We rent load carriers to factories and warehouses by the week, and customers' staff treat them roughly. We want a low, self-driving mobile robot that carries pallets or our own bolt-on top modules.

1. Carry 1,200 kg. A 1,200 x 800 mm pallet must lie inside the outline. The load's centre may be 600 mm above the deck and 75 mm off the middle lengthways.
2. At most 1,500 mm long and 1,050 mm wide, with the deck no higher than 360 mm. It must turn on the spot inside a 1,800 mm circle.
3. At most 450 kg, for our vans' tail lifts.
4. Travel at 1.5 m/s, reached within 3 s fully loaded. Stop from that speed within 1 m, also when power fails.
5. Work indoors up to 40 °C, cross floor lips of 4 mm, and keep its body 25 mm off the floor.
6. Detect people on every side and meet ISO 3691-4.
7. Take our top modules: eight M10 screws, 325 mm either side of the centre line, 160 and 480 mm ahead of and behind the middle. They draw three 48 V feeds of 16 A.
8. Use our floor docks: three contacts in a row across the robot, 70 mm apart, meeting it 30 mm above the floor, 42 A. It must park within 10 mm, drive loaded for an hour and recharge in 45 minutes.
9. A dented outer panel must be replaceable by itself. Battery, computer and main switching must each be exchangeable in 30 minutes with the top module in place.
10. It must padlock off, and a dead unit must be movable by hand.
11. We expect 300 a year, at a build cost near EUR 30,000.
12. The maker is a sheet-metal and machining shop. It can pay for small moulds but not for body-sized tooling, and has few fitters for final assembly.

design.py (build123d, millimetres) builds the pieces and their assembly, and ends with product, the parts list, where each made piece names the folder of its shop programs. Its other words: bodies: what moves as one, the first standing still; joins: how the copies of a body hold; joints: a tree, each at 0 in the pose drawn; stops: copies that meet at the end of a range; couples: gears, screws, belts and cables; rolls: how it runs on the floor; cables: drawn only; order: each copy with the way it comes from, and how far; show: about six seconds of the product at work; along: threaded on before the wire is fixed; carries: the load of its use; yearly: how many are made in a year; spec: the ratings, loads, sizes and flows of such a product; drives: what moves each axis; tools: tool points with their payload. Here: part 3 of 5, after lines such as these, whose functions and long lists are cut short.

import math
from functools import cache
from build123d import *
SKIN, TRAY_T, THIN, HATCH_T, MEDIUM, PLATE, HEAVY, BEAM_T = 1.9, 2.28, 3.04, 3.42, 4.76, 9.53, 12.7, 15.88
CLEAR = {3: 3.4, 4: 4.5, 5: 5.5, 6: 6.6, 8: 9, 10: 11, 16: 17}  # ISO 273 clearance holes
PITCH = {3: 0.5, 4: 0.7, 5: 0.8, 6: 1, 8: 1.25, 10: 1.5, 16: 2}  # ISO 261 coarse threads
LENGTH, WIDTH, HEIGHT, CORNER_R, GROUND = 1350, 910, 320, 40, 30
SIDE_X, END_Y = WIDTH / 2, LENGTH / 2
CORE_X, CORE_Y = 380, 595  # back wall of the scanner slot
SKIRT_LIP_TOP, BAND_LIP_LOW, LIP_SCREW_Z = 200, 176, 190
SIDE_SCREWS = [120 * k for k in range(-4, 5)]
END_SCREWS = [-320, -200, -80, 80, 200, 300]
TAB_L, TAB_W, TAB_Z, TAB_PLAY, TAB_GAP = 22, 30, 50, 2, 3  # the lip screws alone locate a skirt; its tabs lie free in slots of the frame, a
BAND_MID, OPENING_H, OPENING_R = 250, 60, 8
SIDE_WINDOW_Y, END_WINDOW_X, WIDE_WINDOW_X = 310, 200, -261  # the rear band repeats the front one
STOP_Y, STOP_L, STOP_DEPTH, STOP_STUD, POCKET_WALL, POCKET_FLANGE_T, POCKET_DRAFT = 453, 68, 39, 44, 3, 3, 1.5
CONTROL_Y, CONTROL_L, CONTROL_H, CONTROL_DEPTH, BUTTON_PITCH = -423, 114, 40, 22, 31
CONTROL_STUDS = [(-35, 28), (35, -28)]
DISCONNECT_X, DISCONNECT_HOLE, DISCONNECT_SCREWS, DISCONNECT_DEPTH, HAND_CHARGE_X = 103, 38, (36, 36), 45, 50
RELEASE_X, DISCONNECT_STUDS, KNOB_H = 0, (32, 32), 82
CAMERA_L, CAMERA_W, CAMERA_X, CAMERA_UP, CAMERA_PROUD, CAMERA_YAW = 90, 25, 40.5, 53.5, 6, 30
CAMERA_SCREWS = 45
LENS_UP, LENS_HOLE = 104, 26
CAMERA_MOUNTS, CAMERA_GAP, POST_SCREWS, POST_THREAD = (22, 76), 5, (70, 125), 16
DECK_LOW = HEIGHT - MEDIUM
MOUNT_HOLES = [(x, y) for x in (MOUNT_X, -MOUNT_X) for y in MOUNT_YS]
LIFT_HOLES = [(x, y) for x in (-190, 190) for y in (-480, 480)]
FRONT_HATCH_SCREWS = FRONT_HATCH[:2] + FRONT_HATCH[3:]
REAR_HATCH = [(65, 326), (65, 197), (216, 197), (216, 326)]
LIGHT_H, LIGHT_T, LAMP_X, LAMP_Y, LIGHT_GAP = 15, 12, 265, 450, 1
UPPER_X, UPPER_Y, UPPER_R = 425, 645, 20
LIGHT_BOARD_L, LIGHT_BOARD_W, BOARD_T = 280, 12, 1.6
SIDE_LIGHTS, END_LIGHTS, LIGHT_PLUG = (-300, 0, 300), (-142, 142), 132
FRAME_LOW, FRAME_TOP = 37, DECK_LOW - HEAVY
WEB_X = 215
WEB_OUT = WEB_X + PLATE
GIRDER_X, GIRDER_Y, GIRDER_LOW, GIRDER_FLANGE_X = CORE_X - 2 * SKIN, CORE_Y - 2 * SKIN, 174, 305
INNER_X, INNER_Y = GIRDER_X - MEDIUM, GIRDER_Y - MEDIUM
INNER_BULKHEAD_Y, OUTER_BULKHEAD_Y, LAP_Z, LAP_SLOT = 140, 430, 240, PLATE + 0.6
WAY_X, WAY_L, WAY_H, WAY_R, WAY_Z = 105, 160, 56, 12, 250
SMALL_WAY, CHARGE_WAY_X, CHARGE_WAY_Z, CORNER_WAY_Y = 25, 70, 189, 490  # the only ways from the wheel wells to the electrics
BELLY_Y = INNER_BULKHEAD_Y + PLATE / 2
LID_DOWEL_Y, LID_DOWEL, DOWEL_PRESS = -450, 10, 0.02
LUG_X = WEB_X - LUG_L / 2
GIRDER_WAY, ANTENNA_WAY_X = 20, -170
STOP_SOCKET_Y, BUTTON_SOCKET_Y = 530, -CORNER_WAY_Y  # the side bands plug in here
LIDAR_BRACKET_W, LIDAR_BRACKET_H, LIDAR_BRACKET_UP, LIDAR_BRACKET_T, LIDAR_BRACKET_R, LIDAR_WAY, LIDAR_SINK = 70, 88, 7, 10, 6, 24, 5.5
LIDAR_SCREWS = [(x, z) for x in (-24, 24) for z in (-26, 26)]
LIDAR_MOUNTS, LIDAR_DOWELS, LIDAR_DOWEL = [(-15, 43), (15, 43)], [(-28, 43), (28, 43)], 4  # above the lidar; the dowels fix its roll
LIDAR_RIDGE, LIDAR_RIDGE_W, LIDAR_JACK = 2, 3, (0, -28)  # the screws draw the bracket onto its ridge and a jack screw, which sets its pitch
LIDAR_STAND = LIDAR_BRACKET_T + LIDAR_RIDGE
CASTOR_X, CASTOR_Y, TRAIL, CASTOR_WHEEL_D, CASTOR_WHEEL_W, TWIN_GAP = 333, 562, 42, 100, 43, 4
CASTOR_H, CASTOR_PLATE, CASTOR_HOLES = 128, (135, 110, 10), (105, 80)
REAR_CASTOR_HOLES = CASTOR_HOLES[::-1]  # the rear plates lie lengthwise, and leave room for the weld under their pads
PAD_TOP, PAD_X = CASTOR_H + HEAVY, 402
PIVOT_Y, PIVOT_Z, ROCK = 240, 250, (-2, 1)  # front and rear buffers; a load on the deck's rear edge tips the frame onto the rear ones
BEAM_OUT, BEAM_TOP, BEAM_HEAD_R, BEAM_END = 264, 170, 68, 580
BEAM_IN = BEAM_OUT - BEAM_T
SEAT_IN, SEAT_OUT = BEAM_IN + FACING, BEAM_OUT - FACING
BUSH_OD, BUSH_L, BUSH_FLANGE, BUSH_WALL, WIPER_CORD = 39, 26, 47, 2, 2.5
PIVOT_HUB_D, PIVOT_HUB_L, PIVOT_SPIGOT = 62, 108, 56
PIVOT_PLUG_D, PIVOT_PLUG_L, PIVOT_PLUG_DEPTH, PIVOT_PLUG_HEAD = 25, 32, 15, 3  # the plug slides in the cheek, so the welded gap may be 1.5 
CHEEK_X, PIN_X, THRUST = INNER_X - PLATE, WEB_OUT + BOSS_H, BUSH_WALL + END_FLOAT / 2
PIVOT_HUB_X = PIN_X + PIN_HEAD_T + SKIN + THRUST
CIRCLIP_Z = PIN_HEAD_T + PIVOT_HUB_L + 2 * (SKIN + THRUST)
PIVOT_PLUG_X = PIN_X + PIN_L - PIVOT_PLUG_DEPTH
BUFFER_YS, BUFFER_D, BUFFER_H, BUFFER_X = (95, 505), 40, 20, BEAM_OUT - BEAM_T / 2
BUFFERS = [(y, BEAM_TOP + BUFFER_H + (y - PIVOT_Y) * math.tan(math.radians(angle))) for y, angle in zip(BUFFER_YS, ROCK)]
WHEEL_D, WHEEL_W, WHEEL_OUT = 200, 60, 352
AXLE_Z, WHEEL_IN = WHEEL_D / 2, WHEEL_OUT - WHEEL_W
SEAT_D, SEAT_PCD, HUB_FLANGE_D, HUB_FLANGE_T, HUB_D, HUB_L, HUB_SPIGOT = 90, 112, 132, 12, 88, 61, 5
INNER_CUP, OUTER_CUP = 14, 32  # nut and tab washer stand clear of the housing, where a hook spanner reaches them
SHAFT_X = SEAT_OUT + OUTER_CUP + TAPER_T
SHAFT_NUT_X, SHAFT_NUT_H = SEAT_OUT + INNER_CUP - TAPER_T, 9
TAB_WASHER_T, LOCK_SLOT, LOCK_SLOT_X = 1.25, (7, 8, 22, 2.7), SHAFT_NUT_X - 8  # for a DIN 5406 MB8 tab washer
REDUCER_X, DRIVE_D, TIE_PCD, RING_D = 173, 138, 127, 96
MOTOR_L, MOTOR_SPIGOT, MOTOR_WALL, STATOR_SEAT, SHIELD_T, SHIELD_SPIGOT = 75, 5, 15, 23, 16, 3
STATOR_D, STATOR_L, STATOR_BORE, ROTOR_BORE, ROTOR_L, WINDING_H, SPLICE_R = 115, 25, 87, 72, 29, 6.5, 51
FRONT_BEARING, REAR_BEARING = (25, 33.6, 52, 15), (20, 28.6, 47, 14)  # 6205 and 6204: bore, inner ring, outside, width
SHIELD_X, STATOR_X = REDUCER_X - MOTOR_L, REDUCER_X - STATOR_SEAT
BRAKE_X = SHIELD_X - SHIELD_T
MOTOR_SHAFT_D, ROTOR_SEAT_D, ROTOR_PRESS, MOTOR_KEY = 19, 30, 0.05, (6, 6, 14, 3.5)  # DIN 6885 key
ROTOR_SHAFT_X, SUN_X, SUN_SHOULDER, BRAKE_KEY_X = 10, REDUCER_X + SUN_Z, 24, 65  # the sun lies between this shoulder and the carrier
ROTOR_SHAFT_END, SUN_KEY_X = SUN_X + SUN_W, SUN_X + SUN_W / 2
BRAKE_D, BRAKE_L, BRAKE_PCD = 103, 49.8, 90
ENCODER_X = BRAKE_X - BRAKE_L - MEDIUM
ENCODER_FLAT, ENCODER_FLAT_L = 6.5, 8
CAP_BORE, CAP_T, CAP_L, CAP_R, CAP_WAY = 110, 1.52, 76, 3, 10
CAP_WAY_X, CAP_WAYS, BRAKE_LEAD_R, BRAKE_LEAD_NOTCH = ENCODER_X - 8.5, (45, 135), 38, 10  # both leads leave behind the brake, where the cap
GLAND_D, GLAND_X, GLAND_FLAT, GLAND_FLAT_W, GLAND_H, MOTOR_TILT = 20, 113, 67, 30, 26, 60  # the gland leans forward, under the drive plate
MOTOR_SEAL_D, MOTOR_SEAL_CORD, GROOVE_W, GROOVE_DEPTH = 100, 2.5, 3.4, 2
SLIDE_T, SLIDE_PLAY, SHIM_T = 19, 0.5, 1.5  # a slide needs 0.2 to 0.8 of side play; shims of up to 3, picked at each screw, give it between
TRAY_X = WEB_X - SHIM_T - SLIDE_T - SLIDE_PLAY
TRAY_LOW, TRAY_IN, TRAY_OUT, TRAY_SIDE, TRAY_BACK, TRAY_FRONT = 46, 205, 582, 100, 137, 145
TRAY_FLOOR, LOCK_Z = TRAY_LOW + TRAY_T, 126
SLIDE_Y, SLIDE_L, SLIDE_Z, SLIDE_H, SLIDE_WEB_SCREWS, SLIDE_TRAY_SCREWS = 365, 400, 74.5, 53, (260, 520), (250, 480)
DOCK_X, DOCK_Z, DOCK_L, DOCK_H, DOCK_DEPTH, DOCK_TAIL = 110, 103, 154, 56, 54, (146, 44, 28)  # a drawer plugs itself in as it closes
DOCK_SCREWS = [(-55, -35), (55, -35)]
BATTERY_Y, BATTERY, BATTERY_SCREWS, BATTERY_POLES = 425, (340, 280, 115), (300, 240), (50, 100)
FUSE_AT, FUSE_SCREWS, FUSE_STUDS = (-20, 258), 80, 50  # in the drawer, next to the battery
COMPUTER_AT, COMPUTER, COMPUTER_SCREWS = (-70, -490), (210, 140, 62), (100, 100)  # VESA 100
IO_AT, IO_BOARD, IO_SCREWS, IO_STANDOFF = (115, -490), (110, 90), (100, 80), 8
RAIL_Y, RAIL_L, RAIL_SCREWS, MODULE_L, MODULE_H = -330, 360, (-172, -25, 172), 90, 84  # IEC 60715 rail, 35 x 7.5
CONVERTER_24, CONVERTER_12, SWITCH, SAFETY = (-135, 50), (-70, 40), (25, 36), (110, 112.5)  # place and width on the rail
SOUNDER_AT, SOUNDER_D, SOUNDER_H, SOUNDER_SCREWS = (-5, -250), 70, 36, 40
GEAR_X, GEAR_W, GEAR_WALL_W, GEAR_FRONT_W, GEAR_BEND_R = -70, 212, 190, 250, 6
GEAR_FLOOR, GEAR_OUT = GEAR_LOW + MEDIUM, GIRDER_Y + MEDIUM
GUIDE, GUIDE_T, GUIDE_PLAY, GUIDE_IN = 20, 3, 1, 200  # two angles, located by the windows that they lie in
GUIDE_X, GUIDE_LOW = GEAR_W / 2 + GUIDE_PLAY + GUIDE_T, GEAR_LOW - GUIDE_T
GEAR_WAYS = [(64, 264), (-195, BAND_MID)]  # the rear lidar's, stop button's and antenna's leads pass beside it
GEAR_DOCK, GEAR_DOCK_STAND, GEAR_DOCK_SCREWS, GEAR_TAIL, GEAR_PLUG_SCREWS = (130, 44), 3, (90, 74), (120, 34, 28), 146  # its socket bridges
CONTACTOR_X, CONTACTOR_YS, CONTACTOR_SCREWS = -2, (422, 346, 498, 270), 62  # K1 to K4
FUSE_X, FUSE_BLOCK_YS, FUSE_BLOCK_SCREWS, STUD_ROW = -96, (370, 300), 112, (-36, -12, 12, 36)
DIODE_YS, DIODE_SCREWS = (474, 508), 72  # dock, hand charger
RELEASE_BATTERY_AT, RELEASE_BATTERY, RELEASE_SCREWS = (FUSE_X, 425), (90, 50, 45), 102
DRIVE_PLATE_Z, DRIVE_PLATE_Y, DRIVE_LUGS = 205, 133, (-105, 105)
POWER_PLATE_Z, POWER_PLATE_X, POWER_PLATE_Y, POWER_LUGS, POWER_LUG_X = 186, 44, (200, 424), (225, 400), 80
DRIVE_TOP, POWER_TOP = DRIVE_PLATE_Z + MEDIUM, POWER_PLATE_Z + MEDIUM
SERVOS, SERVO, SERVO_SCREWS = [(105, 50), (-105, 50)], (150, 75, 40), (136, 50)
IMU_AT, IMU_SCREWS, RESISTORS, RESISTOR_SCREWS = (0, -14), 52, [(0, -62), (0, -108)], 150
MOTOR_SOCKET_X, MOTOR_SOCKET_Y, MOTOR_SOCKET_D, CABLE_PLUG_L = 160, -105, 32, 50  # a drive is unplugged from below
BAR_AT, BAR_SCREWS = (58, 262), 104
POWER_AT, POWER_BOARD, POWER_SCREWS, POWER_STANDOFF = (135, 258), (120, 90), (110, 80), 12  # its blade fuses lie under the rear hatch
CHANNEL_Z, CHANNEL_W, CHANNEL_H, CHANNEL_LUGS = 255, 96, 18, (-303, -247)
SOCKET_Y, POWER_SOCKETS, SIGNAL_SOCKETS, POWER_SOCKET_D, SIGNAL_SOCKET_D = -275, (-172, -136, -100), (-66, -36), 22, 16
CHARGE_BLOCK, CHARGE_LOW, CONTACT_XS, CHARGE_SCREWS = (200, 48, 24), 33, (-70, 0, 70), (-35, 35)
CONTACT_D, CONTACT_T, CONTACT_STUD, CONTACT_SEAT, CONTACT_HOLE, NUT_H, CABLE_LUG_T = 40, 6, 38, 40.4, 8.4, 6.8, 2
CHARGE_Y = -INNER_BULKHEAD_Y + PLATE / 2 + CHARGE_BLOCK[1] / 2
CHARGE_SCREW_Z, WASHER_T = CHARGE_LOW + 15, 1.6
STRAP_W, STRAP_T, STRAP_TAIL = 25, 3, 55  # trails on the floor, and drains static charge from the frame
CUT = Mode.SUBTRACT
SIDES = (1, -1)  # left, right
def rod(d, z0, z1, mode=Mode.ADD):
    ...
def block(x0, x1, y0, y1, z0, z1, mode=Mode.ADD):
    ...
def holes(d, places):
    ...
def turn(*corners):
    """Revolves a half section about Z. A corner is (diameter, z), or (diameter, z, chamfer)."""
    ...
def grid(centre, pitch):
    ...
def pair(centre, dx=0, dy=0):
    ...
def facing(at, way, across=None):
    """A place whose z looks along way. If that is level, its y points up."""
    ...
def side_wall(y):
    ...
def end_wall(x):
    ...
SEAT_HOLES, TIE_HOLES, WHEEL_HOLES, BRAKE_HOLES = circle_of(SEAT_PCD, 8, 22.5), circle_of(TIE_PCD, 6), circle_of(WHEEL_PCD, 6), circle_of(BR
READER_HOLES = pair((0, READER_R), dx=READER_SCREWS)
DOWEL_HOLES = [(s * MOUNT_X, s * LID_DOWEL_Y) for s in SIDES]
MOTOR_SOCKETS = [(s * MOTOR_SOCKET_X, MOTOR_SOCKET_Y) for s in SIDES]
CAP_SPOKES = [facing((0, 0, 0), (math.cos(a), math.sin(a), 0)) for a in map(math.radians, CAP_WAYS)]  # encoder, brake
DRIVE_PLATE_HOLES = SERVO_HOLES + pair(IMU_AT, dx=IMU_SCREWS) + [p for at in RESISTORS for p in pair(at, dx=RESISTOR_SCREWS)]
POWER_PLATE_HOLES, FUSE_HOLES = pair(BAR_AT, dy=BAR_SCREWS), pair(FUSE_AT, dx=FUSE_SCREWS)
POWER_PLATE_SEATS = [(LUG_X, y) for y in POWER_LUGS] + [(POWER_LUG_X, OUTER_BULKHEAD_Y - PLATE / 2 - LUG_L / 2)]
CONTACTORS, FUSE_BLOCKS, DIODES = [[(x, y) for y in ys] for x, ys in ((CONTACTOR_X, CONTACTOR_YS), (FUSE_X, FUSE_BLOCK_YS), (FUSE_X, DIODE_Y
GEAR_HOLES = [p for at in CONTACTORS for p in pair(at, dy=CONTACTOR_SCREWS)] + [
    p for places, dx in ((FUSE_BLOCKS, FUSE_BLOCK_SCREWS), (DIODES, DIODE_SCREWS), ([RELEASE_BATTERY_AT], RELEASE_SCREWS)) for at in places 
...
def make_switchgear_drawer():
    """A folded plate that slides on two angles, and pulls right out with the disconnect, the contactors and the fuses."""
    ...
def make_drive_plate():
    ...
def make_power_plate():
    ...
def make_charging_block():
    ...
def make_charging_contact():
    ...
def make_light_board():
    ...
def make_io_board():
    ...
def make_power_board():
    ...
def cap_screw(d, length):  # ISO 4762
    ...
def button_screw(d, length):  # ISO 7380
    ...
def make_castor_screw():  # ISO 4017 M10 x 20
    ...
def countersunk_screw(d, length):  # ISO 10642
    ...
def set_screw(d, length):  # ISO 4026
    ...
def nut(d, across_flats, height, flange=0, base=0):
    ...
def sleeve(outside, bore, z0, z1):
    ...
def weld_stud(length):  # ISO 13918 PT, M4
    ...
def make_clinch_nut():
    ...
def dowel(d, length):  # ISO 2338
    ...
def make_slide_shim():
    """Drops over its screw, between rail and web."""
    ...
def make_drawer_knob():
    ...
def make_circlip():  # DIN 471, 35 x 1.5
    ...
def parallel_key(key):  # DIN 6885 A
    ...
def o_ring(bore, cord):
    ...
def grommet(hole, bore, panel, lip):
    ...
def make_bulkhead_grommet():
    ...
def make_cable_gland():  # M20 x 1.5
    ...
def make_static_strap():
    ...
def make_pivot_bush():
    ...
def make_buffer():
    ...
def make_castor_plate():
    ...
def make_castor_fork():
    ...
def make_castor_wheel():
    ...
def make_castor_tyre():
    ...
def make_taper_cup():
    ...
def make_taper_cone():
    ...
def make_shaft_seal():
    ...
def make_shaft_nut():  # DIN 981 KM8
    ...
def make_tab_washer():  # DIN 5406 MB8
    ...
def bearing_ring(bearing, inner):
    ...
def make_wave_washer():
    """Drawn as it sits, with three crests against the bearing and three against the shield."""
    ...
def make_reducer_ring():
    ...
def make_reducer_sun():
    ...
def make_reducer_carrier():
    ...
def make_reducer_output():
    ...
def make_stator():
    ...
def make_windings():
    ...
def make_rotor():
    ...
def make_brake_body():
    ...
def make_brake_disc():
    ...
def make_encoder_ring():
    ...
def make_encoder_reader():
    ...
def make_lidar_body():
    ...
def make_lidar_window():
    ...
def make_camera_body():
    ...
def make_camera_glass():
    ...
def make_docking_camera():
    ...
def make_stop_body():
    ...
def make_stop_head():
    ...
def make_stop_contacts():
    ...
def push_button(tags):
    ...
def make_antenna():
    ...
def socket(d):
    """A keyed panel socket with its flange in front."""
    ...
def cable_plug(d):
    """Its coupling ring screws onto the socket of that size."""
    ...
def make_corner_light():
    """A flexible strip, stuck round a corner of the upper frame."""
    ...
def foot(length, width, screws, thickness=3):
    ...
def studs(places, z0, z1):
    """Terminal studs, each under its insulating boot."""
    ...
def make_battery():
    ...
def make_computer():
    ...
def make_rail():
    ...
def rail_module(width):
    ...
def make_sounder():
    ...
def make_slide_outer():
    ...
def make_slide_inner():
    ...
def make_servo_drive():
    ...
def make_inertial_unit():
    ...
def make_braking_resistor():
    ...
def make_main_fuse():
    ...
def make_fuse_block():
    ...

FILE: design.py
def make_blocking_diode():
    with BuildPart() as module:
        foot(DIODE_SCREWS + 12, 30, pair((0, 0), dx=DIODE_SCREWS))
        block(-30, 30, -15, 15, 3, 22)
        studs(pair((0, 0), dx=36), 22, 34)
    return module.part


def make_release_battery():
    length, width, height = RELEASE_BATTERY
    with BuildPart() as pack:
        foot(RELEASE_SCREWS + 12, width, pair((0, 0), dx=RELEASE_SCREWS))
        block(-length / 2, length / 2, -width / 2, width / 2, 3, height)
    return pack.part


def make_disconnect():
    with BuildPart() as switch:
        block(-32, 32, -32, 32, -DISCONNECT_DEPTH, 0)
        with Locations(Rot(180, 0, 0)):
            studs(grid((0, 0), DISCONNECT_STUDS), DISCONNECT_DEPTH, DISCONNECT_DEPTH + 12)  # battery pole and charging pole
        block(-42, -32, 18, 32, -40, -10)  # auxiliary contact
        with Locations(*grid((0, 0), DISCONNECT_SCREWS)):
            rod(4, -10, 0, CUT)
        add(make_disconnect_knob(), mode=CUT)
    return switch.part


def make_disconnect_knob():
    with BuildPart() as knob:
        block(-12, 12, -8, 8, -14, -8)  # cam, in its detent
        rod(10, -8, 0)
        rod(DISCONNECT_HOLE - 2, 0, 48)
        block(-17, 17, -4, 4, 48, KNOB_H)  # level when on, upright when off
        with Locations(facing((0, 0, KNOB_H - 8), (0, 1, 0))):
            rod(8, -4, 4, CUT)  # lies level when off, so that a padlock goes in along the pocket
    return knob.part


def dock_socket_half(pins=()):
    with BuildPart() as housing:
        block(-DOCK_L / 2, DOCK_L / 2, -DOCK_H / 2, DOCK_H / 2, 0, DOCK_DEPTH)
        block(-DOCK_L / 2, DOCK_L / 2, -DOCK_H / 2 - 15, 0, 0, 6)
        block(-70, 70, -20, 20, DOCK_DEPTH - 10, DOCK_DEPTH, CUT)
        for x in pins:
            with Locations((DOCK_X - x, 0)):
                rod(8, DOCK_DEPTH - 10, DOCK_DEPTH - 1)
        with Locations(*DOCK_SCREWS):
            rod(CLEAR[6], 0, 6, CUT)
    return housing.part


def dock_plug_half(pins=()):
    wall, (length, height, depth) = TRAY_IN - BELLY_Y, DOCK_TAIL
    with BuildPart() as housing:
        block(-69, 69, -19, 19, DOCK_DEPTH - 10, wall)
        chamfer(housing.edges().group_by(Axis.Z)[0], 2)
        block(-DOCK_L / 2, DOCK_L / 2, -DOCK_H / 2 - 13, DOCK_H / 2, wall - 5, wall)
        block(-length / 2, length / 2, -height / 2, height / 2, wall, wall + depth)
        for x in pins:
            with Locations((DOCK_X - x, 0)):
                rod(8.1, DOCK_DEPTH - 10, DOCK_DEPTH, CUT)  # the live contacts lie deep in the housing
        with Locations(*DOCK_SCREWS):
            rod(4, wall - 5, wall, CUT)
    return housing.part


def make_switchgear_socket():
    (length, height), foot = GEAR_DOCK, GEAR_DOCK_SCREWS[1] / 2
    with BuildPart() as housing:
        block(-length / 2, length / 2, -height / 2, height / 2, GEAR_DOCK_STAND, DOCK_DEPTH)
        block(-length / 2, length / 2, -foot - 7, foot + 7, 0, 6)
        block(-length / 2, length / 2, 5 - foot, foot - 5, 0, GEAR_DOCK_STAND, CUT)  # clears the way's grommet
        block(-58, 58, -16, 16, DOCK_DEPTH - 10, DOCK_DEPTH, CUT)
        with Locations(*grid((0, 0), GEAR_DOCK_SCREWS)):
            rod(CLEAR[6], 0, 6, CUT)
    return housing.part


def make_switchgear_plug():
    wall, (length, height, depth) = TRAY_IN - BELLY_Y, GEAR_TAIL
    with BuildPart() as housing:
        block(-57, 57, -15, 15, DOCK_DEPTH - 10, wall)
        chamfer(housing.edges().group_by(Axis.Z)[0], 2)
        block(-GEAR_PLUG_SCREWS / 2 - 8, GEAR_PLUG_SCREWS / 2 + 8, -GEAR_DOCK[1] / 2, GEAR_DOCK[1] / 2, wall - 5.5, wall)
        block(-length / 2, length / 2, -height / 2, height / 2, wall, wall + depth)
        with Locations(*pair((0, 0), dx=GEAR_PLUG_SCREWS)):
            rod(4, wall - 5.5, wall, CUT)
    return housing.part


def cable_lug(barrel):  # tubular, for M8, bent up
    with BuildPart() as lug:
        with BuildSketch():
            with Locations((0, 7)):
                SlotCenterToCenter(14, 13, rotation=90)
            holes(CONTACT_HOLE, [(0, 0)])
        extrude(amount=CABLE_LUG_T)
        with Locations((0, 14)):
            rod(barrel, CABLE_LUG_T, 20)
    return lug.part


def make_contactor():
    with BuildPart() as contactor:
        foot(CONTACTOR_SCREWS + 12, 30, pair((0, 0), dx=CONTACTOR_SCREWS))
        turn((0, 0), (48, 0), (48, 42, 2), (0, 42))
        studs(pair((0, 0), dy=28), 42, 54)
    return contactor.part


def make_return_bar():
    with BuildPart() as bar:
        foot(24, BAR_SCREWS + 12, pair((0, 0), dy=BAR_SCREWS))
        block(-12, 12, -45, 45, 3, 16)
        studs([(0, y) for y in STUD_ROW], 16, 28)
    return bar.part


# ---------------------------------------------------------------- places
HALVES = [Rot(0, 0, 0), Rot(0, 0, 180)]  # band, girders and lidars repeat at the opposite corner
UP, DOWN = (0, 0, 1), (0, 0, -1)
FLIP = Rot(180, 0, 0)


def outward(side, x, y=0, z=AXLE_Z):
    return facing((side * x, y, z), (side, 0, 0))


def inward(side, x, y=0, z=AXLE_Z):
    return facing((side * x, y, z), (-side, 0, 0))


def tilted(side, x):
    """As inward, with the motor's gland leaning forward."""
    return inward(side, x) * Rot(0, 0, -side * MOTOR_TILT)


def lengthwise(side, x, thickness):
    """For a plate drawn in y and z whose inner face is x from the middle."""
    return facing((side * (x + thickness / 2) - thickness / 2, 0, 0), (1, 0, 0))


def crosswise(y, thickness, x=0, z=0, side=1):
    return facing((x, y + side * thickness / 2, z), (0, -side, 0))


def flat(side, x, y, z, thickness):
    """For a level plate drawn for the left side; on the right it is turned over."""
    return Pos(side * x, y, z + thickness / 2) * Rot(0, 90 - side * 90, 0) * Pos(0, 0, -thickness / 2)


def at(places, z=0):
    return [Pos(x, y, z) for x, y in places]


CASTORS = [Pos(s * CASTOR_X, end * CASTOR_Y, 0) for end in (-1, 1) for s in SIDES]  # front left, front right, rear left, rear right
CASTOR_WHEELS = [place * facing((s * (CASTOR_WHEEL_W + TWIN_GAP) / 2, -TRAIL, CASTOR_WHEEL_D / 2), (1, 0, 0)) for place in CASTORS for s in SIDES]
PLATE_SEATS = [(s * LUG_X, y, DRIVE_PLATE_Z) for s in SIDES for y in DRIVE_LUGS] + [(x, y, POWER_PLATE_Z) for x, y in POWER_PLATE_SEATS]
CHANNEL_SEATS = [(s * LUG_X, y, CHANNEL_Z) for s in SIDES for y in CHANNEL_LUGS]
LOCKS = [facing((s * LUG_X, end * (TRAY_OUT - TRAY_T), LOCK_Z), (0, end, 0), (-s, 0, 0)) for end in (-1, 1) for s in SIDES]
WEB_LUGS = {s: [place for place in [facing(p, UP, (-s, 0, 0)) for p in PLATE_SEATS[:-1] + CHANNEL_SEATS] + LOCKS if s * place.position.X > 0] for s in SIDES}
LUGS = WEB_LUGS[1] + WEB_LUGS[-1] + [facing(PLATE_SEATS[-1], UP, (0, -1, 0))]  # the last is on the drawer bulkhead
TABS = [half * place for half in HALVES for place in [Pos(SIDE_X - SKIN, end * OUTER_BULKHEAD_Y, TAB_Z) * Rot(0, 0, 180) for end in SIDES]
        + [Pos(s * (WEB_X + PLATE / 2), SKIN - END_Y, TAB_Z) * Rot(0, 0, 90) for s in SIDES]]
SMALL_WAYS = [outward(s, WEB_OUT, end * CORNER_WAY_Y, BAND_MID) for s in SIDES for end in SIDES] + [facing((s * CHARGE_WAY_X, end * BELLY_Y, CHARGE_WAY_Z), (0, end, 0)) for end in (-1, 1) for s in SIDES]
SMALL_WAYS += [facing((x, OUTER_BULKHEAD_Y + PLATE / 2, z), (0, 1, 0)) for x, z in GEAR_WAYS]
BAND_SOCKETS = [half * outward(1, GIRDER_X, STOP_SOCKET_Y, BAND_MID) for half in HALVES] + [outward(1, GIRDER_X, BUTTON_SOCKET_Y, BAND_MID)]  # left stop, right stop, buttons
GUIDES = [facing((GEAR_X + s * GUIDE_X, (GUIDE_IN + GIRDER_Y) / 2, GUIDE_LOW), (0, s, 0)) for s in SIDES]
CAP_GROMMETS = [tilted(s, CAP_WAY_X) * spoke * Pos(0, 0, CAP_BORE / 2 + CAP_T) for s in SIDES for spoke in CAP_SPOKES]
GLANDS = [tilted(s, GLAND_X) * facing((0, GLAND_FLAT, 0), (0, 1, 0)) for s in SIDES]
STOPS = [half * side_wall(STOP_Y) for half in HALVES]
BUTTONS = [side_wall(CONTROL_Y) * Pos(k * BUTTON_PITCH, 0, -CONTROL_DEPTH) for k in (-1, 0, 1)]
POCKET_STUDS = [stop * Pos(x, y, -SKIN) * FLIP for stop in STOPS for x, y in pair((0, 0), dx=2 * STOP_STUD)] + [side_wall(CONTROL_Y) * Pos(x, y, -SKIN) * FLIP for x, y in CONTROL_STUDS]
LIGHT_Z = FRAME_TOP + HEAVY / 2
LIGHTS = [half * place for half in HALVES for place in [facing((UPPER_X, y, LIGHT_Z), (1, 0, 0)) for y in SIDE_LIGHTS] + [facing((x, -UPPER_Y, LIGHT_Z), (0, -1, 0)) for x in END_LIGHTS]]
SLIDES = [facing((s * (WEB_X - SHIM_T), end * SLIDE_Y, SLIDE_Z), (-s, 0, 0)) for end in (-1, 1) for s in SIDES]
SOCKET_Z = CHANNEL_Z + TRAY_T
CHARGE_SEATS = [facing((x, CHARGE_Y + CHARGE_BLOCK[1] / 2, CHARGE_SCREW_Z), (0, 1, 0)) for x in CHARGE_SCREWS]
DOCKS = [facing((s * DOCK_X, end * BELLY_Y, DOCK_Z), (0, end, 0)) for s, end in ((1, -1), (-1, -1), (1, 1))]  # two for the controls, one for the battery
FRONT_WALL, REAR_WALL = [half * facing((0, -GIRDER_Y, 0), (0, -1, 0)) for half in HALVES]
LIGHT_SOCKET, RELEASE_BUTTON = FRONT_WALL * Pos(0, BAND_MID, 0), GEAR_WALL * Pos(RELEASE_X, BAND_MID, POCKET_WALL)
STRAP_SEAT = facing((CHARGE_SCREWS[1], INNER_BULKHEAD_Y - PLATE / 2 - STRAP_T, CHARGE_SCREW_Z), (0, -1, 0))
HEAD_CORNERS, TAIL_CORNERS = (FLIP, HALVES[1]), (HALVES[0], Rot(0, 180, 0))
CONTACT_SEATS = [Pos(x, CHARGE_Y, CHARGE_LOW + CHARGE_BLOCK[2]) for x in CONTACT_XS]

if __name__ == "__main__":
    web, inner_bulkhead, belly_plate = make_web(), make_inner_bulkhead(), make_belly_plate()
    side_girder, corner_plate, lug = make_side_girder(), make_corner_plate(), make_lug()
    front_pad, front_gusset, cheek, buffer_plate = make_front_castor_pad(), make_front_gusset(), make_pivot_cheek(), make_buffer_plate()
    side_skirt, tab, pane, wide_pane = make_side_skirt(), make_cover_tab(), make_window(), make_wide_window()
    corner_diffuser, light_board, bulkhead_grommet = make_corner_diffuser(), make_light_board(), make_bulkhead_grommet()
    castor_plate, castor_fork, castor_wheel, castor_tyre = make_castor_plate(), make_castor_fork(), make_castor_wheel(), make_castor_tyre()
    taper_cup, taper_cone, flange_nut = make_taper_cup(), make_taper_cone(), nut(4, 7, 4.6, 10)
    corner_light, large_washer = make_corner_light(), sleeve(18, 6.4, 0, WASHER_T)

    def each(places, piece):
        return [place * piece for place in places]

    def both(place, x, piece):
        return [place(s, x) * piece for s in SIDES]

    def ring_of(place, x, spots, piece):
        return [place(s, x) * spot * piece for s in SIDES for spot in at(spots)]

    hub_ends = [place for s in SIDES for place in (inward(s, PIVOT_HUB_X, PIVOT_Y, PIVOT_Z), outward(s, PIVOT_HUB_X + PIVOT_HUB_L, PIVOT_Y, PIVOT_Z))]
    cups = [place for s in SIDES for place in (inward(s, SEAT_OUT + INNER_CUP), outward(s, SEAT_OUT + OUTER_CUP))]
    assembly = Compound(children=[
        *each([half * Pos(0, 0, FRAME_LOW) for half in HALVES], belly_plate),  # Belly plate
        *each([lengthwise(s, WEB_X, PLATE) for s in SIDES], web),  # Web
        *each([crosswise(end * INNER_BULKHEAD_Y, PLATE) for end in (-1, 1)], inner_bulkhead),  # Inner bulkhead
        crosswise(-OUTER_BULKHEAD_Y, PLATE) * make_outer_bulkhead(),  # Outer bulkhead-1
        crosswise(OUTER_BULKHEAD_Y, PLATE) * make_drawer_bulkhead(),  # Drawer bulkhead-1
        *each(GUIDES, make_drawer_guide()),  # Drawer guide
        *each(HALVES, side_girder),  # Side girder
        facing((0, -INNER_Y, 0), (0, -1, 0)) * make_front_girder(),  # Front girder-1
        facing((0, INNER_Y, 0), (0, 1, 0)) * make_rear_girder(),  # Rear girder-1
        *each([half * LIDAR_SEAT * Pos(0, 0, LIDAR_STAND) for half in HALVES], corner_plate),  # Corner plate
        *each([flat(s, CASTOR_X, -CASTOR_Y, CASTOR_H, HEAVY) for s in SIDES], front_pad),  # Front castor pad
        *each([crosswise(-CASTOR_Y, PLATE, s * WEB_OUT, PAD_TOP, s) for s in SIDES], front_gusset),  # Front gusset
        *each([lengthwise(s, CHEEK_X, PLATE) for s in SIDES], cheek),  # Pivot cheek
        *each([outward(s, WEB_X, PIVOT_Y, PIVOT_Z) for s in SIDES], make_pivot_boss()),  # Pivot boss
        *each(at(MOUNT_HOLES, FRAME_TOP - MEDIUM), make_deck_pad()),  # Deck pad
        *each([flat(s, BUFFER_X, y, z, HEAVY) for s in SIDES for y, z in BUFFERS], buffer_plate),  # Buffer plate
        *each(LUGS, lug),  # Lug
        *each([Pos(s * BUFFER_X, y, z) for s in SIDES for y, z in BUFFERS], make_buffer()),  # Buffer
        *each([facing((s * WAY_X, end * (y + PLATE / 2), WAY_Z), (0, end, 0)) for end, y in ((-1, OUTER_BULKHEAD_Y), (-1, INNER_BULKHEAD_Y), (1, INNER_BULKHEAD_Y)) for s in SIDES], bulkhead_grommet),  # Bulkhead grommet
        *each(SMALL_WAYS, grommet(SMALL_WAY, 19, PLATE, 1.6)),  # Sealing grommet
        *each([wall * Pos(ANTENNA_WAY_X, BAND_MID, 0) for wall in (FRONT_WALL, REAR_WALL)], grommet(GIRDER_WAY, 15, MEDIUM, 1.6)),  # Girder grommet
        *each(BAND_SOCKETS, socket(SIGNAL_SOCKET_D)),  # Band socket
        *each([place * Pos(0, 0, -MEDIUM) * FLIP for place in BAND_SOCKETS], nut(SIGNAL_SOCKET_D, 19, 2.5)),  # Band socket nut
        *each(BAND_SOCKETS, cable_plug(SIGNAL_SOCKET_D)),  # Band plug
        Pos(CHARGE_SCREWS[1], 0, 0) * make_static_strap(),  # Static strap-1
        STRAP_SEAT * large_washer,  # Strap washer-1
        STRAP_SEAT * Pos(0, 0, WASHER_T) * cap_screw(6, 12),  # Strap screw-1

        Pos(0, 0, DECK_LOW) * make_deck(),  # Deck-1
        Pos(0, 0, FRAME_TOP) * make_upper_frame(),  # Upper frame-1
        Pos(0, 0, DECK_LOW) * make_front_gasket(),  # Front gasket-1
        Pos(0, 0, DECK_LOW) * make_rear_gasket(),  # Rear gasket-1
        Pos(0, 0, HEIGHT - HATCH_T) * make_front_hatch(),  # Front hatch-1
        Pos(0, 0, HEIGHT - HATCH_T) * make_rear_hatch(),  # Rear hatch-1
        *each(at(FRONT_HATCH_SCREWS + REAR_HATCH, HEIGHT), countersunk_screw(4, 12)),  # Hatch screw
        *each(at(DOWEL_HOLES, DECK_LOW - 24), dowel(LID_DOWEL, 24)),  # Deck dowel
        *each(at(MOUNT_HOLES, DECK_LOW), countersunk_screw(10, 30)),  # Deck screw
        *each(at(LIFT_HOLES, DECK_LOW), set_screw(16, 12)),  # Lifting hole plug
        *each([half * Pos(SIDE_X, 0, DECK_LOW - LIGHT_H) * Rot(0, 0, 90) for half in HALVES], make_side_diffuser()),  # Side diffuser
        *each([half * Pos(0, -END_Y, DECK_LOW - LIGHT_H) for half in HALVES], make_end_diffuser()),  # End diffuser
        *each([Pos(0, 0, DECK_LOW - LIGHT_H / 2) * turned for turned in HEAD_CORNERS], corner_diffuser),  # Head light diffuser
        *each([Pos(0, 0, DECK_LOW - LIGHT_H / 2) * turned for turned in TAIL_CORNERS], corner_diffuser),  # Tail light diffuser
        *each(LIGHTS, light_board),  # Light board
        *each([Pos(0, 0, LIGHT_Z) * turned for turned in HEAD_CORNERS], corner_light),  # Head light
        *each([Pos(0, 0, LIGHT_Z) * turned for turned in TAIL_CORNERS], corner_light),  # Tail light
        LIGHT_SOCKET * socket(SIGNAL_SOCKET_D),  # Light socket-1
        LIGHT_SOCKET * Pos(0, 0, -MEDIUM) * FLIP * nut(SIGNAL_SOCKET_D, 19, 2.5),  # Light socket nut-1
        LIGHT_SOCKET * cable_plug(SIGNAL_SOCKET_D),  # Light plug-1
        Pos(0, 0, CHANNEL_Z) * make_connector_plate(),  # Connector plate-1
        *each([Pos(x, y, z + TRAY_T) for x, y, z in CHANNEL_SEATS], button_screw(5, 10)),  # Connector plate screw
        *each([Pos(x, SOCKET_Y, SOCKET_Z) for x in POWER_SOCKETS], socket(POWER_SOCKET_D)),  # Power socket
        *each([Pos(x, SOCKET_Y, SOCKET_Z - TRAY_T) * FLIP for x in POWER_SOCKETS], nut(POWER_SOCKET_D, 26, 2.5)),  # Power socket nut
        *each([Pos(x, SOCKET_Y, SOCKET_Z) for x in SIGNAL_SOCKETS], socket(SIGNAL_SOCKET_D)),  # Signal socket
        *each([Pos(x, SOCKET_Y, SOCKET_Z - TRAY_T) * FLIP for x in SIGNAL_SOCKETS], nut(SIGNAL_SOCKET_D, 19, 2.5)),  # Signal socket nut

        *each(HALVES, side_skirt),  # Side skirt
        HALVES[0] * make_front_skirt(),  # Front skirt-1
        HALVES[1] * make_rear_skirt(),  # Rear skirt-1
        *each(TABS, tab),  # Cover tab
        HALVES[0] * make_left_band(),  # Left band-1
        HALVES[1] * make_right_band(),  # Right band-1
        HALVES[0] * make_front_band(),  # Front band-1
        HALVES[1] * make_rear_band(),  # Rear band-1
        *each([half * place for half in HALVES for place in [outward(1, CORE_X, y, LIP_SCREW_Z) for y in SIDE_SCREWS] + [facing((x, -CORE_Y, LIP_SCREW_Z), (0, -1, 0)) for x in END_SCREWS]], button_screw(5, 10)),  # Lip screw
        *each([half * place for half in HALVES for place in (side_wall(-SIDE_WINDOW_Y), side_wall(SIDE_WINDOW_Y), end_wall(END_WINDOW_X))], pane),  # Window
        *each([half * end_wall(WIDE_WINDOW_X) for half in HALVES], wide_pane),  # Wide window
        *each([half * end_wall(WIDE_WINDOW_X) * Pos(0, 0, -SKIN) for half in HALVES], make_antenna()),  # Antenna
        *each(STOPS, make_stop_pocket()),  # Stop pocket
        *each([stop * Pos(0, 0, -STOP_DEPTH) for stop in STOPS], make_stop_body()),  # Stop button
        *each([stop * Pos(0, 0, -STOP_DEPTH) for stop in STOPS], make_stop_head()),  # Stop button head
        *each([stop * Pos(0, 0, 2 - POCKET_WALL - STOP_DEPTH) for stop in STOPS], sleeve(29, 22, -8, -2)),  # Stop button nut
        *each([stop * Pos(0, 0, -STOP_DEPTH) for stop in STOPS], make_stop_contacts()),  # Stop contacts
        side_wall(CONTROL_Y) * make_control_pocket(),  # Control pocket-1
        *each(BUTTONS[:2], push_button(6)),  # Push button
        BUTTONS[2] * push_button(6),  # Reset button-1
        *each([place * Pos(0, 0, 2 - POCKET_WALL) * Rot(0, 0, 90) for place in BUTTONS], nut(22, 25, 3, base=-5)),  # Button nut
        *each(POCKET_STUDS, weld_stud(10)),  # Pocket stud
        *each([place * Pos(0, 0, POCKET_FLANGE_T) for place in POCKET_STUDS], flange_nut),  # Pocket nut

        HALVES[0] * make_switchgear_drawer(),  # Switchgear drawer-1
        *each([GEAR_WALL * p for p in at(GEAR_LOCK_HOLES)], button_screw(5, 12)),  # Switchgear drawer screw
        GEAR_WALL * Pos(*GEAR_KNOB_HOLE) * make_drawer_knob(),  # Drawer knob-1
        GEAR_DOCK_AT * make_switchgear_socket(),  # Switchgear socket-1
        GEAR_DOCK_AT * make_switchgear_plug(),  # Switchgear plug-1
        *each([GEAR_DOCK_AT * p for p in at(pair((0, 0), dx=GEAR_PLUG_SCREWS), TRAY_IN + MEDIUM - BELLY_Y)], button_screw(4, 10)),  # Switchgear plug screw
        GEAR_WALL * make_service_pocket(),  # Service pocket-1
        GEAR_WALL * Pos(DISCONNECT_X, BAND_MID, -MEDIUM) * make_disconnect(),  # Disconnect-1
        GEAR_WALL * Pos(DISCONNECT_X, BAND_MID, -MEDIUM) * make_disconnect_knob(),  # Disconnect knob-1
        *each([GEAR_WALL * p for p in at(DISCONNECT_HOLES, POCKET_WALL)], button_screw(4, 16)),  # Disconnect screw
        GEAR_WALL * Pos(HAND_CHARGE_X, BAND_MID, POCKET_WALL) * socket(POWER_SOCKET_D),  # Charging socket-1
        GEAR_WALL * Pos(HAND_CHARGE_X, BAND_MID, -MEDIUM) * FLIP * nut(POWER_SOCKET_D, 26, 2.5),  # Charging socket nut-1
        RELEASE_BUTTON * push_button(8),  # Release button-1
        RELEASE_BUTTON * Pos(0, 0, 2 - POCKET_WALL - MEDIUM) * nut(22, 25, 3, base=-5),  # Release button nut-1
        Pos(*RELEASE_BATTERY_AT, GEAR_FLOOR) * make_release_battery(),  # Release battery-1
        *each(at(FUSE_BLOCKS, GEAR_FLOOR), make_fuse_block()),  # Fuse block
        *each(at(DIODES, GEAR_FLOOR), make_blocking_diode()),  # Blocking diode
        *each([p * Rot(0, 0, 90) for p in at(CONTACTORS, GEAR_FLOOR)], make_contactor()),  # Contactor

        RECESS * make_camera_recess(),  # Camera recess-1
        lengthwise(1, -PLATE / 2, PLATE) * make_camera_post(),  # Camera post-1

        *each([facing((0, TRAY_T - TRAY_OUT, z), (0, 1, 0)) for z in POST_SCREWS] + [RECESS * Pos(0, y, -SKIN - CAMERA_GAP) for y in CAMERA_MOUNTS], button_screw(4, 12)),  # Camera post screw
        RECESS * make_camera_bracket(),  # Camera bracket-1
        *each([RECESS * place for place in CAMERAS], make_camera_body()),  # Depth camera
        *each([RECESS * place for place in CAMERAS], make_camera_glass()),  # Depth camera glass
        *each([RECESS * place * Pos(x, y, -CAMERA_W - SKIN) * FLIP for place in CAMERAS for x, y in pair((0, 0), dy=CAMERA_SCREWS)], cap_screw(3, 5)),  # Camera screw
        RECESS * Pos(0, LENS_UP, -SKIN - CAMERA_GAP) * make_docking_camera(),  # Docking camera-1
        RECESS * Pos(0, LENS_UP, -2 * SKIN - CAMERA_GAP) * FLIP * nut(16, 19, 2.5),  # Docking camera nut-1
        *each([half * LIDAR for half in HALVES], make_lidar_body()),  # Lidar
        *each([half * LIDAR for half in HALVES], make_lidar_window()),  # Lidar window
        *each([half * LIDAR_SEAT for half in HALVES], make_lidar_bracket()),  # Lidar bracket
        *each([half * LIDAR_SEAT * p for half in HALVES for p in at(LIDAR_SCREWS, LIDAR_BRACKET_T - LIDAR_SINK)], cap_screw(5, 12)),  # Lidar screw
        *each([half * LIDAR_SEAT * p * FLIP for half in HALVES for p in at(LIDAR_MOUNTS)], button_screw(5, 20)),  # Lidar bracket screw
        *each([half * LIDAR_SEAT * p for half in HALVES for p in at(LIDAR_DOWELS, 2)], dowel(LIDAR_DOWEL, 16)),  # Lidar dowel
        *each([half * LIDAR_SEAT * Pos(*LIDAR_JACK, LIDAR_BRACKET_T + 16) for half in HALVES], set_screw(6, 16)),  # Lidar jack screw
        *each([half * LIDAR_SEAT * Pos(*LIDAR_JACK, LIDAR_STAND + MEDIUM) for half in HALVES], nut(6, 10, 5.2)),  # Lidar jack nut

        *each(CASTORS[:2] + [place * Rot(0, 0, 90) for place in CASTORS[2:]], castor_plate),  # Castor plate
        *each(CASTORS, castor_fork),  # Castor fork
        *each(CASTOR_WHEELS, castor_wheel),  # Castor wheel
        *each(CASTOR_WHEELS, castor_tyre),  # Castor tyre
        *each([place * p * FLIP for place, pitch in zip(CASTORS, [CASTOR_HOLES] * 2 + [REAR_CASTOR_HOLES] * 2) for p in at(grid((0, 0), pitch), CASTOR_H - CASTOR_PLATE[2])], make_castor_screw()),  # Castor screw
        *each([lengthwise(s, BEAM_IN, BEAM_T) for s in SIDES], make_rocker_beam()),  # Rocker beam
        *each([outward(s, PIVOT_HUB_X, PIVOT_Y, PIVOT_Z) for s in SIDES], make_pivot_hub()),  # Pivot hub
        *each([flat(s, CASTOR_X, CASTOR_Y, CASTOR_H, HEAVY) for s in SIDES], make_rear_castor_pad()),  # Rear castor pad
        *each([crosswise(CASTOR_Y, PLATE, s * BEAM_OUT, PAD_TOP, s) for s in SIDES], make_rear_gusset()),  # Rear gusset
        *each(hub_ends, make_pivot_bush()),  # Pivot bush
        *each([place * Pos(0, 0, THRUST / 2) for place in hub_ends], o_ring(BUSH_FLANGE, WIPER_CORD)),  # Wiper ring
        *each([place * Pos(0, 0, THRUST) for place in hub_ends], make_thrust_washer()),  # Thrust washer
        *each([outward(s, PIN_X, PIVOT_Y, PIVOT_Z) for s in SIDES], make_pivot_pin()),  # Pivot pin
        *each([outward(s, PIN_X + CIRCLIP_Z, PIVOT_Y, PIVOT_Z) for s in SIDES], make_circlip()),  # Pivot circlip
        *each([outward(s, PIVOT_PLUG_X, PIVOT_Y, PIVOT_Z) for s in SIDES], make_pivot_plug()),  # Pivot plug
        *each([outward(s, PIVOT_PLUG_X + PIVOT_PLUG_L, PIVOT_Y, PIVOT_Z) for s in SIDES], cap_screw(16, 160)),  # Pivot screw

        *both(outward, SEAT_OUT, make_hub_housing()),  # Hub housing
        *ring_of(outward, SEAT_OUT + HUB_FLANGE_T, SEAT_HOLES, cap_screw(8, 40)),  # Reducer screw
        *each(cups, taper_cup),  # Wheel bearing cup
        *each(cups, taper_cone),  # Wheel bearing cone
        *both(inward, SEAT_OUT + HUB_L, make_shaft_seal()),  # Shaft seal
        *both(outward, SHAFT_X, make_wheel_shaft()),  # Wheel shaft
        *both(inward, SHAFT_NUT_X, make_tab_washer()),  # Tab washer
        *both(inward, SHAFT_NUT_X - TAB_WASHER_T, make_shaft_nut()),  # Shaft nut
        *both(outward, WHEEL_IN, make_wheel_core()),  # Wheel core
        *both(outward, WHEEL_IN, make_tyre()),  # Tyre
        *ring_of(outward, WHEEL_OUT, WHEEL_HOLES, cap_screw(10, 25)),  # Wheel screw
        *both(outward, REDUCER_X, make_reducer_ring()),  # Reducer ring
        *both(outward, REDUCER_X, make_reducer_sun()),  # Reducer sun
        *both(outward, REDUCER_X, make_reducer_carrier()),  # Reducer carrier
        *both(outward, REDUCER_X, make_reducer_output()),  # Reducer output
        *both(tilted, REDUCER_X, make_motor_housing()),  # Motor housing
        *both(inward, REDUCER_X - GROOVE_DEPTH / 2, o_ring(MOTOR_SEAL_D, MOTOR_SEAL_CORD)),  # Motor seal
        *each(GLANDS, make_cable_gland()),  # Motor gland
        *both(inward, STATOR_X, make_stator()),  # Stator
        *both(tilted, STATOR_X, make_windings()),  # Stator windings
        *both(inward, STATOR_X + 2, make_rotor()),  # Rotor
        *both(outward, STATOR_X + 2 - ROTOR_L, make_rotor_hub()),  # Rotor hub
        *both(outward, 0, make_rotor_shaft()),  # Rotor shaft
        *each([Pos(s * x, 0, AXLE_Z + MOTOR_SHAFT_D / 2 - MOTOR_KEY[3]) for s in SIDES for x in (SUN_KEY_X, BRAKE_KEY_X)], parallel_key(MOTOR_KEY)),  # Motor key
        *both(inward, REDUCER_X, bearing_ring(FRONT_BEARING, False)),  # Front bearing outer ring
        *both(inward, REDUCER_X, bearing_ring(FRONT_BEARING, True)),  # Front bearing inner ring
        *both(inward, SHIELD_X + SHIELD_SPIGOT, bearing_ring(REAR_BEARING, False)),  # Rear bearing outer ring
        *both(inward, SHIELD_X + SHIELD_SPIGOT, bearing_ring(REAR_BEARING, True)),  # Rear bearing inner ring
        *both(inward, SHIELD_X + SHIELD_SPIGOT - REAR_BEARING[3], make_wave_washer()),  # Wave washer
        *both(tilted, SHIELD_X, make_end_shield()),  # End shield
        *both(tilted, BRAKE_X, make_brake_body()),  # Brake
        *both(inward, BRAKE_X, make_brake_disc()),  # Brake disc
        *both(tilted, BRAKE_X - BRAKE_L, make_encoder_plate()),  # Encoder plate
        *ring_of(tilted, ENCODER_X, BRAKE_HOLES, cap_screw(5, 65)),  # Brake screw
        *both(inward, ENCODER_X, make_encoder_ring()),  # Encoder ring
        *each([Pos(s * (ENCODER_X - 14), 0, AXLE_Z + ENCODER_FLAT + 6) for s in SIDES], set_screw(4, 6)),  # Encoder set screw
        *each([tilted(s, ENCODER_X) * Rot(0, 0, 90) for s in SIDES], make_encoder_reader()),  # Encoder reader
        *ring_of(tilted, ENCODER_X - 6.8, READER_HOLES, cap_screw(3, 10)),  # Reader screw
        *both(tilted, BRAKE_X, make_brake_cap()),  # Brake cap
        *each(CAP_GROMMETS, grommet(CAP_WAY, 7, CAP_T, 2.4)),  # Cap grommet
        *ring_of(inward, BRAKE_X - CAP_T, TIE_HOLES, cap_screw(5, 100)),  # Tie screw

        HALVES[0] * make_control_drawer(),  # Control drawer-1
        HALVES[0] * make_battery_drawer(),  # Battery drawer-1
        *each(SLIDES, make_slide_outer()),  # Slide rail
        *each([place * Pos(0, 0, SLIDE_PLAY) for place in SLIDES], make_slide_inner()),  # Slide runner
        *each([inward(s, WEB_X, end * y, SLIDE_Z) for end in (-1, 1) for s in SIDES for y in SLIDE_WEB_SCREWS], make_slide_shim()),  # Slide shim
        *each([outward(s, WEB_OUT, end * y, SLIDE_Z) for end in (-1, 1) for s in SIDES for y in SLIDE_WEB_SCREWS], button_screw(5, 16)),  # Rail screw
        *each([inward(s, TRAY_X - TRAY_T, end * y, SLIDE_Z) for end in (-1, 1) for s in SIDES for y in SLIDE_TRAY_SCREWS], button_screw(5, 10)),  # Runner screw
        *each([place * Pos(0, 0, TRAY_T) for place in LOCKS], button_screw(5, 12)),  # Drawer screw
        *each(DOCKS[:2], dock_socket_half()),  # Control socket
        *each(DOCKS[:2], dock_plug_half()),  # Control plug
        DOCKS[2] * dock_socket_half(BATTERY_POLES),  # Battery socket-1
        DOCKS[2] * dock_plug_half(BATTERY_POLES),  # Battery plug-1
        *each([dock * p for dock in DOCKS for p in at(DOCK_SCREWS, 6)] + [GEAR_DOCK_AT * p for p in at(grid((0, 0), GEAR_DOCK_SCREWS), 6)], cap_screw(6, 16)),  # Socket screw
        *each([dock * p for dock in DOCKS for p in at(DOCK_SCREWS, TRAY_IN + TRAY_T - BELLY_Y)], button_screw(4, 8)),  # Plug screw
        Pos(0, BATTERY_Y, TRAY_FLOOR) * make_battery(),  # Battery-1
        Pos(*FUSE_AT, TRAY_FLOOR) * make_main_fuse(),  # Main fuse-1
        *each([p * FLIP for p in at(grid((0, BATTERY_Y), BATTERY_SCREWS), TRAY_LOW)], button_screw(6, 12)),  # Battery screw
        Pos(*COMPUTER_AT, TRAY_FLOOR) * make_computer(),  # Computer-1
        Pos(*SOUNDER_AT, TRAY_FLOOR) * make_sounder(),  # Sounder-1
        *each([p * FLIP for p in at(CONTROL_TRAY_HOLES + FUSE_HOLES, TRAY_LOW)], button_screw(4, 8)),  # Tray screw
        Pos(0, RAIL_Y, TRAY_FLOOR) * make_rail(),  # Mounting rail-1
        *each([Pos(x, RAIL_Y, TRAY_LOW) * FLIP for x in RAIL_SCREWS], make_clinch_nut()),  # Clinch nut
        *each([Pos(x, RAIL_Y, TRAY_FLOOR + 1) for x in RAIL_SCREWS], button_screw(4, 6)),  # Mounting rail screw
        Pos(CONVERTER_24[0], RAIL_Y, TRAY_FLOOR) * rail_module(CONVERTER_24[1]),  # Converter 24 V-1
        Pos(CONVERTER_12[0], RAIL_Y, TRAY_FLOOR) * rail_module(CONVERTER_12[1]),  # Converter 12 V-1
        Pos(SWITCH[0], RAIL_Y, TRAY_FLOOR) * rail_module(SWITCH[1]),  # Ethernet switch-1
        Pos(SAFETY[0], RAIL_Y, TRAY_FLOOR) * rail_module(SAFETY[1]),  # Safety controller-1
        *each(at(grid(IO_AT, IO_SCREWS), TRAY_LOW), sleeve(4.2, 3, 0, IO_STANDOFF)),  # Short standoff
        Pos(*IO_AT, TRAY_LOW + IO_STANDOFF) * make_io_board(),  # IO board-1
        *each(at(grid(POWER_AT, POWER_SCREWS), POWER_PLATE_Z), sleeve(4.2, 3, 0, POWER_STANDOFF)),  # Long standoff
        Pos(*POWER_AT, POWER_PLATE_Z + POWER_STANDOFF) * make_power_board(),  # Power board-1
        *each(at(grid(IO_AT, IO_SCREWS), TRAY_LOW + IO_STANDOFF + BOARD_T) + at(grid(POWER_AT, POWER_SCREWS), POWER_PLATE_Z + POWER_STANDOFF + BOARD_T), cap_screw(3, 6)),  # Board screw
        Pos(0, 0, DRIVE_PLATE_Z) * make_drive_plate(),  # Drive plate-1
        Pos(0, 0, POWER_PLATE_Z) * make_power_plate(),  # Power plate-1
        *each([Pos(x, y, z + MEDIUM) for x, y, z in PLATE_SEATS], button_screw(5, 12)),  # Plate screw
        *each(at(SERVOS, DRIVE_TOP), make_servo_drive()),  # Servo drive
        Pos(*IMU_AT, DRIVE_TOP) * make_inertial_unit(),  # Inertial unit-1
        *each(at(RESISTORS, DRIVE_TOP), make_braking_resistor()),  # Braking resistor
        *each([p * FLIP for p in at(MOTOR_SOCKETS, DRIVE_PLATE_Z)], socket(MOTOR_SOCKET_D)),  # Motor socket
        *each(at(MOTOR_SOCKETS, DRIVE_TOP), nut(MOTOR_SOCKET_D, 36, 4)),  # Motor socket nut
        *each([p * FLIP for p in at(MOTOR_SOCKETS, DRIVE_PLATE_Z)], cable_plug(MOTOR_SOCKET_D)),  # Motor plug
        Pos(*BAR_AT, POWER_TOP) * make_return_bar(),  # Return bar-1
        *each(at(DRIVE_PLATE_HOLES, DRIVE_TOP + 3) + at(POWER_PLATE_HOLES, POWER_TOP + 3) + at(GEAR_HOLES, GEAR_FLOOR + 3), cap_screw(4, 8)),  # Equipment screw
        Pos(0, CHARGE_Y, CHARGE_LOW) * make_charging_block(),  # Charging block-1
        *each([Pos(x, CHARGE_Y, GROUND) for x in CONTACT_XS], make_charging_contact()),  # Charging contact
        *each([seat * Pos(0, 0, z) for z in (0, NUT_H + CABLE_LUG_T) for seat in CONTACT_SEATS], nut(8, 13, NUT_H)),  # Contact nut
        *each([seat * Pos(0, 0, NUT_H) for seat in CONTACT_SEATS[::2]], cable_lug(7)),  # Cable lug
        CONTACT_SEATS[1] * Pos(0, 0, NUT_H) * cable_lug(5),  # Pilot lug-1
        *each(CHARGE_SEATS, large_washer),  # Charging block washer
        *each([place * Pos(0, 0, WASHER_T) for place in CHARGE_SEATS], cap_screw(6, 60)),  # Charging block screw
    ])


# ---------------------------------------------------------------- parts list
BODY_PAINT, DECK_PAINT, FRAME_PAINT = "#323a3f paint", "#2f2d2e paint", "#17191b paint"
S235, S355, DC01, STAINLESS = "mild steel S235", "structural steel S355", "steel DC01", "stainless steel 304"
AL_SHEET, AL_BAR = "aluminium 5052-H32", "aluminium 6061-T6"
MOTOR = "frameless servo motor 115 x 25, bore 72, 4.3 N m, 12 N m peak, wound for 3000 rpm at 48 V, Hall sensors"
REDUCER = "two-stage planetary reducer 20:1, 138 mm flange, 240 N m peak, greased for life"
CASTOR = "twin-wheel swivel castor 100 mm, 600 kg, polyurethane treads, sealed ball bearings"
TAPER = "taper roller bearing 32008, 40 x 68 x 19"
BRAKE = "spring-applied brake 8 N m, 24 V, bore 19, 103 x 49.8, flange"
ENCODER = "magnetic safety encoder, ring and reader 41, bore 15, absolute 18 bit, with a second, independent channel, PL d"
STOP = "emergency stop button 22 mm, 40 mm head, twist release, 2 NC"
BUTTON = "panel push button 22 mm, momentary, flush, two separate make contacts, gold-plated, lit 24 V"
SCANNER = "safety laser scanner 275 degrees, PL d, 24 V 7 W"
DEPTH_CAMERA = "stereo depth camera 90 x 25 x 25, USB 3, 5 V 3.5 W"
DOCKING_CAMERA = "barrel camera M16 with its nut, USB, 5 V 1 W"
SLIDE = "heavy ball-bearing drawer slide 400 mm, 90 kg a pair"
POWER_SOCKET = "keyed panel socket M22, 2 poles, 60 V 20 A, with its nut"
SIGNAL_SOCKET = "keyed panel socket M16, 17 poles, 30 V 1.5 A, with its nut"
CHARGING_SOCKET = "keyed panel socket M22, 2 poles and pilot, 60 V 45 A, with its nut"
MOTOR_SOCKET = "keyed panel socket M32, 3 poles of 45 A and 16 for signals, sealed, with its nut"
BAND_SOCKET = "keyed panel socket M16, 17 poles, 30 V 1.5 A, sealed, with its nut"
RELEASE = "panel push button 22 mm, momentary, flush, two changeover contacts of 5 A and a linked break contact"
DISCONNECT = "two-pole battery disconnect switch 60 V 150 A, rotary, lockable, with an auxiliary contact of 5 A that closes only when off, panel mounting 36 x 36, with terminal boots"
GEAR_POLES = "1 pole of 150 A, 6 of 60 A and 32 for signals, which part first"
RACK = {"Control": ("socket contacts", "pins", "modules for 16 A, signals, Ethernet, USB and coax"), "Battery": ("shrouded pins", "touch-proof socket contacts", "2 poles of 150 A and 8 for signals")}  # on the frame, on the drawer


def made(material, finish, *names):
    return {name: {"folder": name.lower().replace(" ", "_"), "material": material, "finish": finish} for name in names}


def unit(name, material, finish, grams, threads=None, **more):
    return {"bought": name, "material": material, "finish": finish, "grams": grams, **({"threads": threads} if threads else {}), **more}


def standard(size, *names, finish="zinc steel"):
    return {name: {"bought": size, "finish": finish} for name in names}


def threads(d, z0, z1, places=((0, 0),), male=False, pitch=None, on=Location()):
    return [{"male": male, "d": d, "pitch": pitch or PITCH[d], "from": list((on * Pos(x, y, z0)).position), "to": list((on * Pos(x, y, z1)).position)} for x, y in places]


PIECES = {
    **made(S235, FRAME_PAINT, "Belly plate", "Web", "Inner bulkhead", "Outer bulkhead", "Drawer bulkhead", "Drawer guide", "Side girder", "Deck pad", "Front girder", "Rear girder", "Corner plate", "Front castor pad", "Front gusset", "Pivot cheek", "Pivot boss", "Buffer plate", "Lug"),
    **made(S355, FRAME_PAINT, "Rocker beam", "Pivot hub", "Rear castor pad", "Rear gusset"),
    **made(S235, DECK_PAINT, "Deck", "Upper frame", "Front hatch", "Rear hatch"),
    **made(DC01, BODY_PAINT, "Side skirt", "Front skirt", "Rear skirt", "Cover tab", "Camera recess"),
    **made(AL_SHEET, BODY_PAINT, "Left band", "Right band", "Front band", "Rear band"),
    **made(AL_SHEET, "aluminium", "Connector plate", "Control drawer", "Battery drawer", "Switchgear drawer", "Drive plate", "Power plate"),
    **made(AL_SHEET, "black anodised aluminium", "Camera bracket", "Camera post"),
    **made("rubber EPDM", "black rubber", "Front gasket", "Rear gasket"),
    **made("aluminium 3003-H14", "aluminium", "Brake cap"),
    **made(AL_BAR, "black anodised aluminium", "Lidar bracket", "Motor housing", "End shield"),
    **made("acrylic", "#f2f4f5 plastic", "Side diffuser", "End diffuser"),
    "Head light diffuser": {"folder": "corner_diffuser", "material": "acrylic", "finish": "#ffffff plastic"},
    "Tail light diffuser": {"folder": "corner_diffuser", "material": "acrylic", "finish": "#f4685e plastic"},
    **made("ABS", "#353d42 plastic", "Window", "Wide window"),
    **made("PC-ABS", "#e6c619 plastic", "Stop pocket"),
    **made("PA12", "#1d2023 plastic", "Control pocket", "Service pocket"),
    **made("case-hardening steel 16MnCr5", "ground steel", "Pivot pin"),
    **made(S235, "zinc steel", "Encoder plate"),
    **made(STAINLESS, "stainless steel", "Thrust washer"),
    **made("steel C45", "blackened steel", "Hub housing", "Pivot plug"),
    **made("steel C45", "steel", "Rotor shaft"),
    **made("alloy steel 42CrMo4", "ground steel", "Wheel shaft"),
    **made("alloy steel 42CrMo4", "steel", "Rotor hub"),
    **made("cast iron", "blackened steel", "Wheel core"),
    **made("TPU", "#e07b1a plastic", "Tyre"),  # cast polyurethane of 93 Shore A
    **made("acetal (POM)", "black plastic", "Charging block"),
    **made("copper", "silver", "Charging contact"),
    **made("FR4", "white", "Light board"),
    **made("FR4", "green", "IO board", "Power board"),

    **standard("ISO4762 M3x5", "Camera screw"),
    **standard("ISO4762 M3x6", "Board screw"),
    **standard("ISO4762 M3x10", "Reader screw"),
    **standard("ISO4762 M4x8", "Equipment screw"),
    **standard("ISO4762 M5x12", "Lidar screw"),
    **standard("ISO4762 M5x65", "Brake screw"),
    **standard("ISO4762 M5x100", "Tie screw"),
    **standard("ISO4762 M6x12", "Strap screw"),
    **standard("ISO4762 M6x16", "Socket screw"),
    **standard("ISO4762 M6x60", "Charging block screw"),
    **standard("ISO4762 M8x40", "Reducer screw"),
    **standard("ISO4762 M10x25", "Wheel screw"),
    **standard("ISO4762 M16x160", "Pivot screw"),
    **standard("ISO4017 M10x20", "Castor screw"),
    **standard("ISO7380 M4x6", "Mounting rail screw"),
    **standard("ISO7380 M4x8", "Tray screw", "Plug screw"),
    **standard("ISO7380 M4x10", "Switchgear plug screw"),
    **standard("ISO7380 M4x12", "Camera post screw"),
    **standard("ISO7380 M4x16", "Disconnect screw"),
    **standard("ISO7380 M5x10", "Lip screw", "Connector plate screw", "Runner screw"),
    **standard("ISO7380 M5x12", "Drawer screw", "Switchgear drawer screw", "Plate screw"),
    **standard("ISO7380 M5x16", "Rail screw"),
    **standard("ISO7380 M5x20", "Lidar bracket screw"),
    **standard("ISO7380 M6x12", "Battery screw"),
    **standard("ISO10642 M4x12", "Hatch screw", finish="blackened steel"),
    **standard("ISO10642 M10x30", "Deck screw", finish="blackened steel"),
    **standard("ISO4026 M4x6", "Encoder set screw", finish="blackened steel"),
    **standard("ISO4026 M6x16", "Lidar jack screw", finish="blackened steel"),
    **standard("ISO4026 M16x12", "Lifting hole plug", finish="blackened steel"),
    **standard("ISO4032 M6", "Lidar jack nut"),
    **standard("ISO4032 M8", "Contact nut", finish="brass"),
    **standard("ISO2338 4x16", "Lidar dowel", finish="steel"),
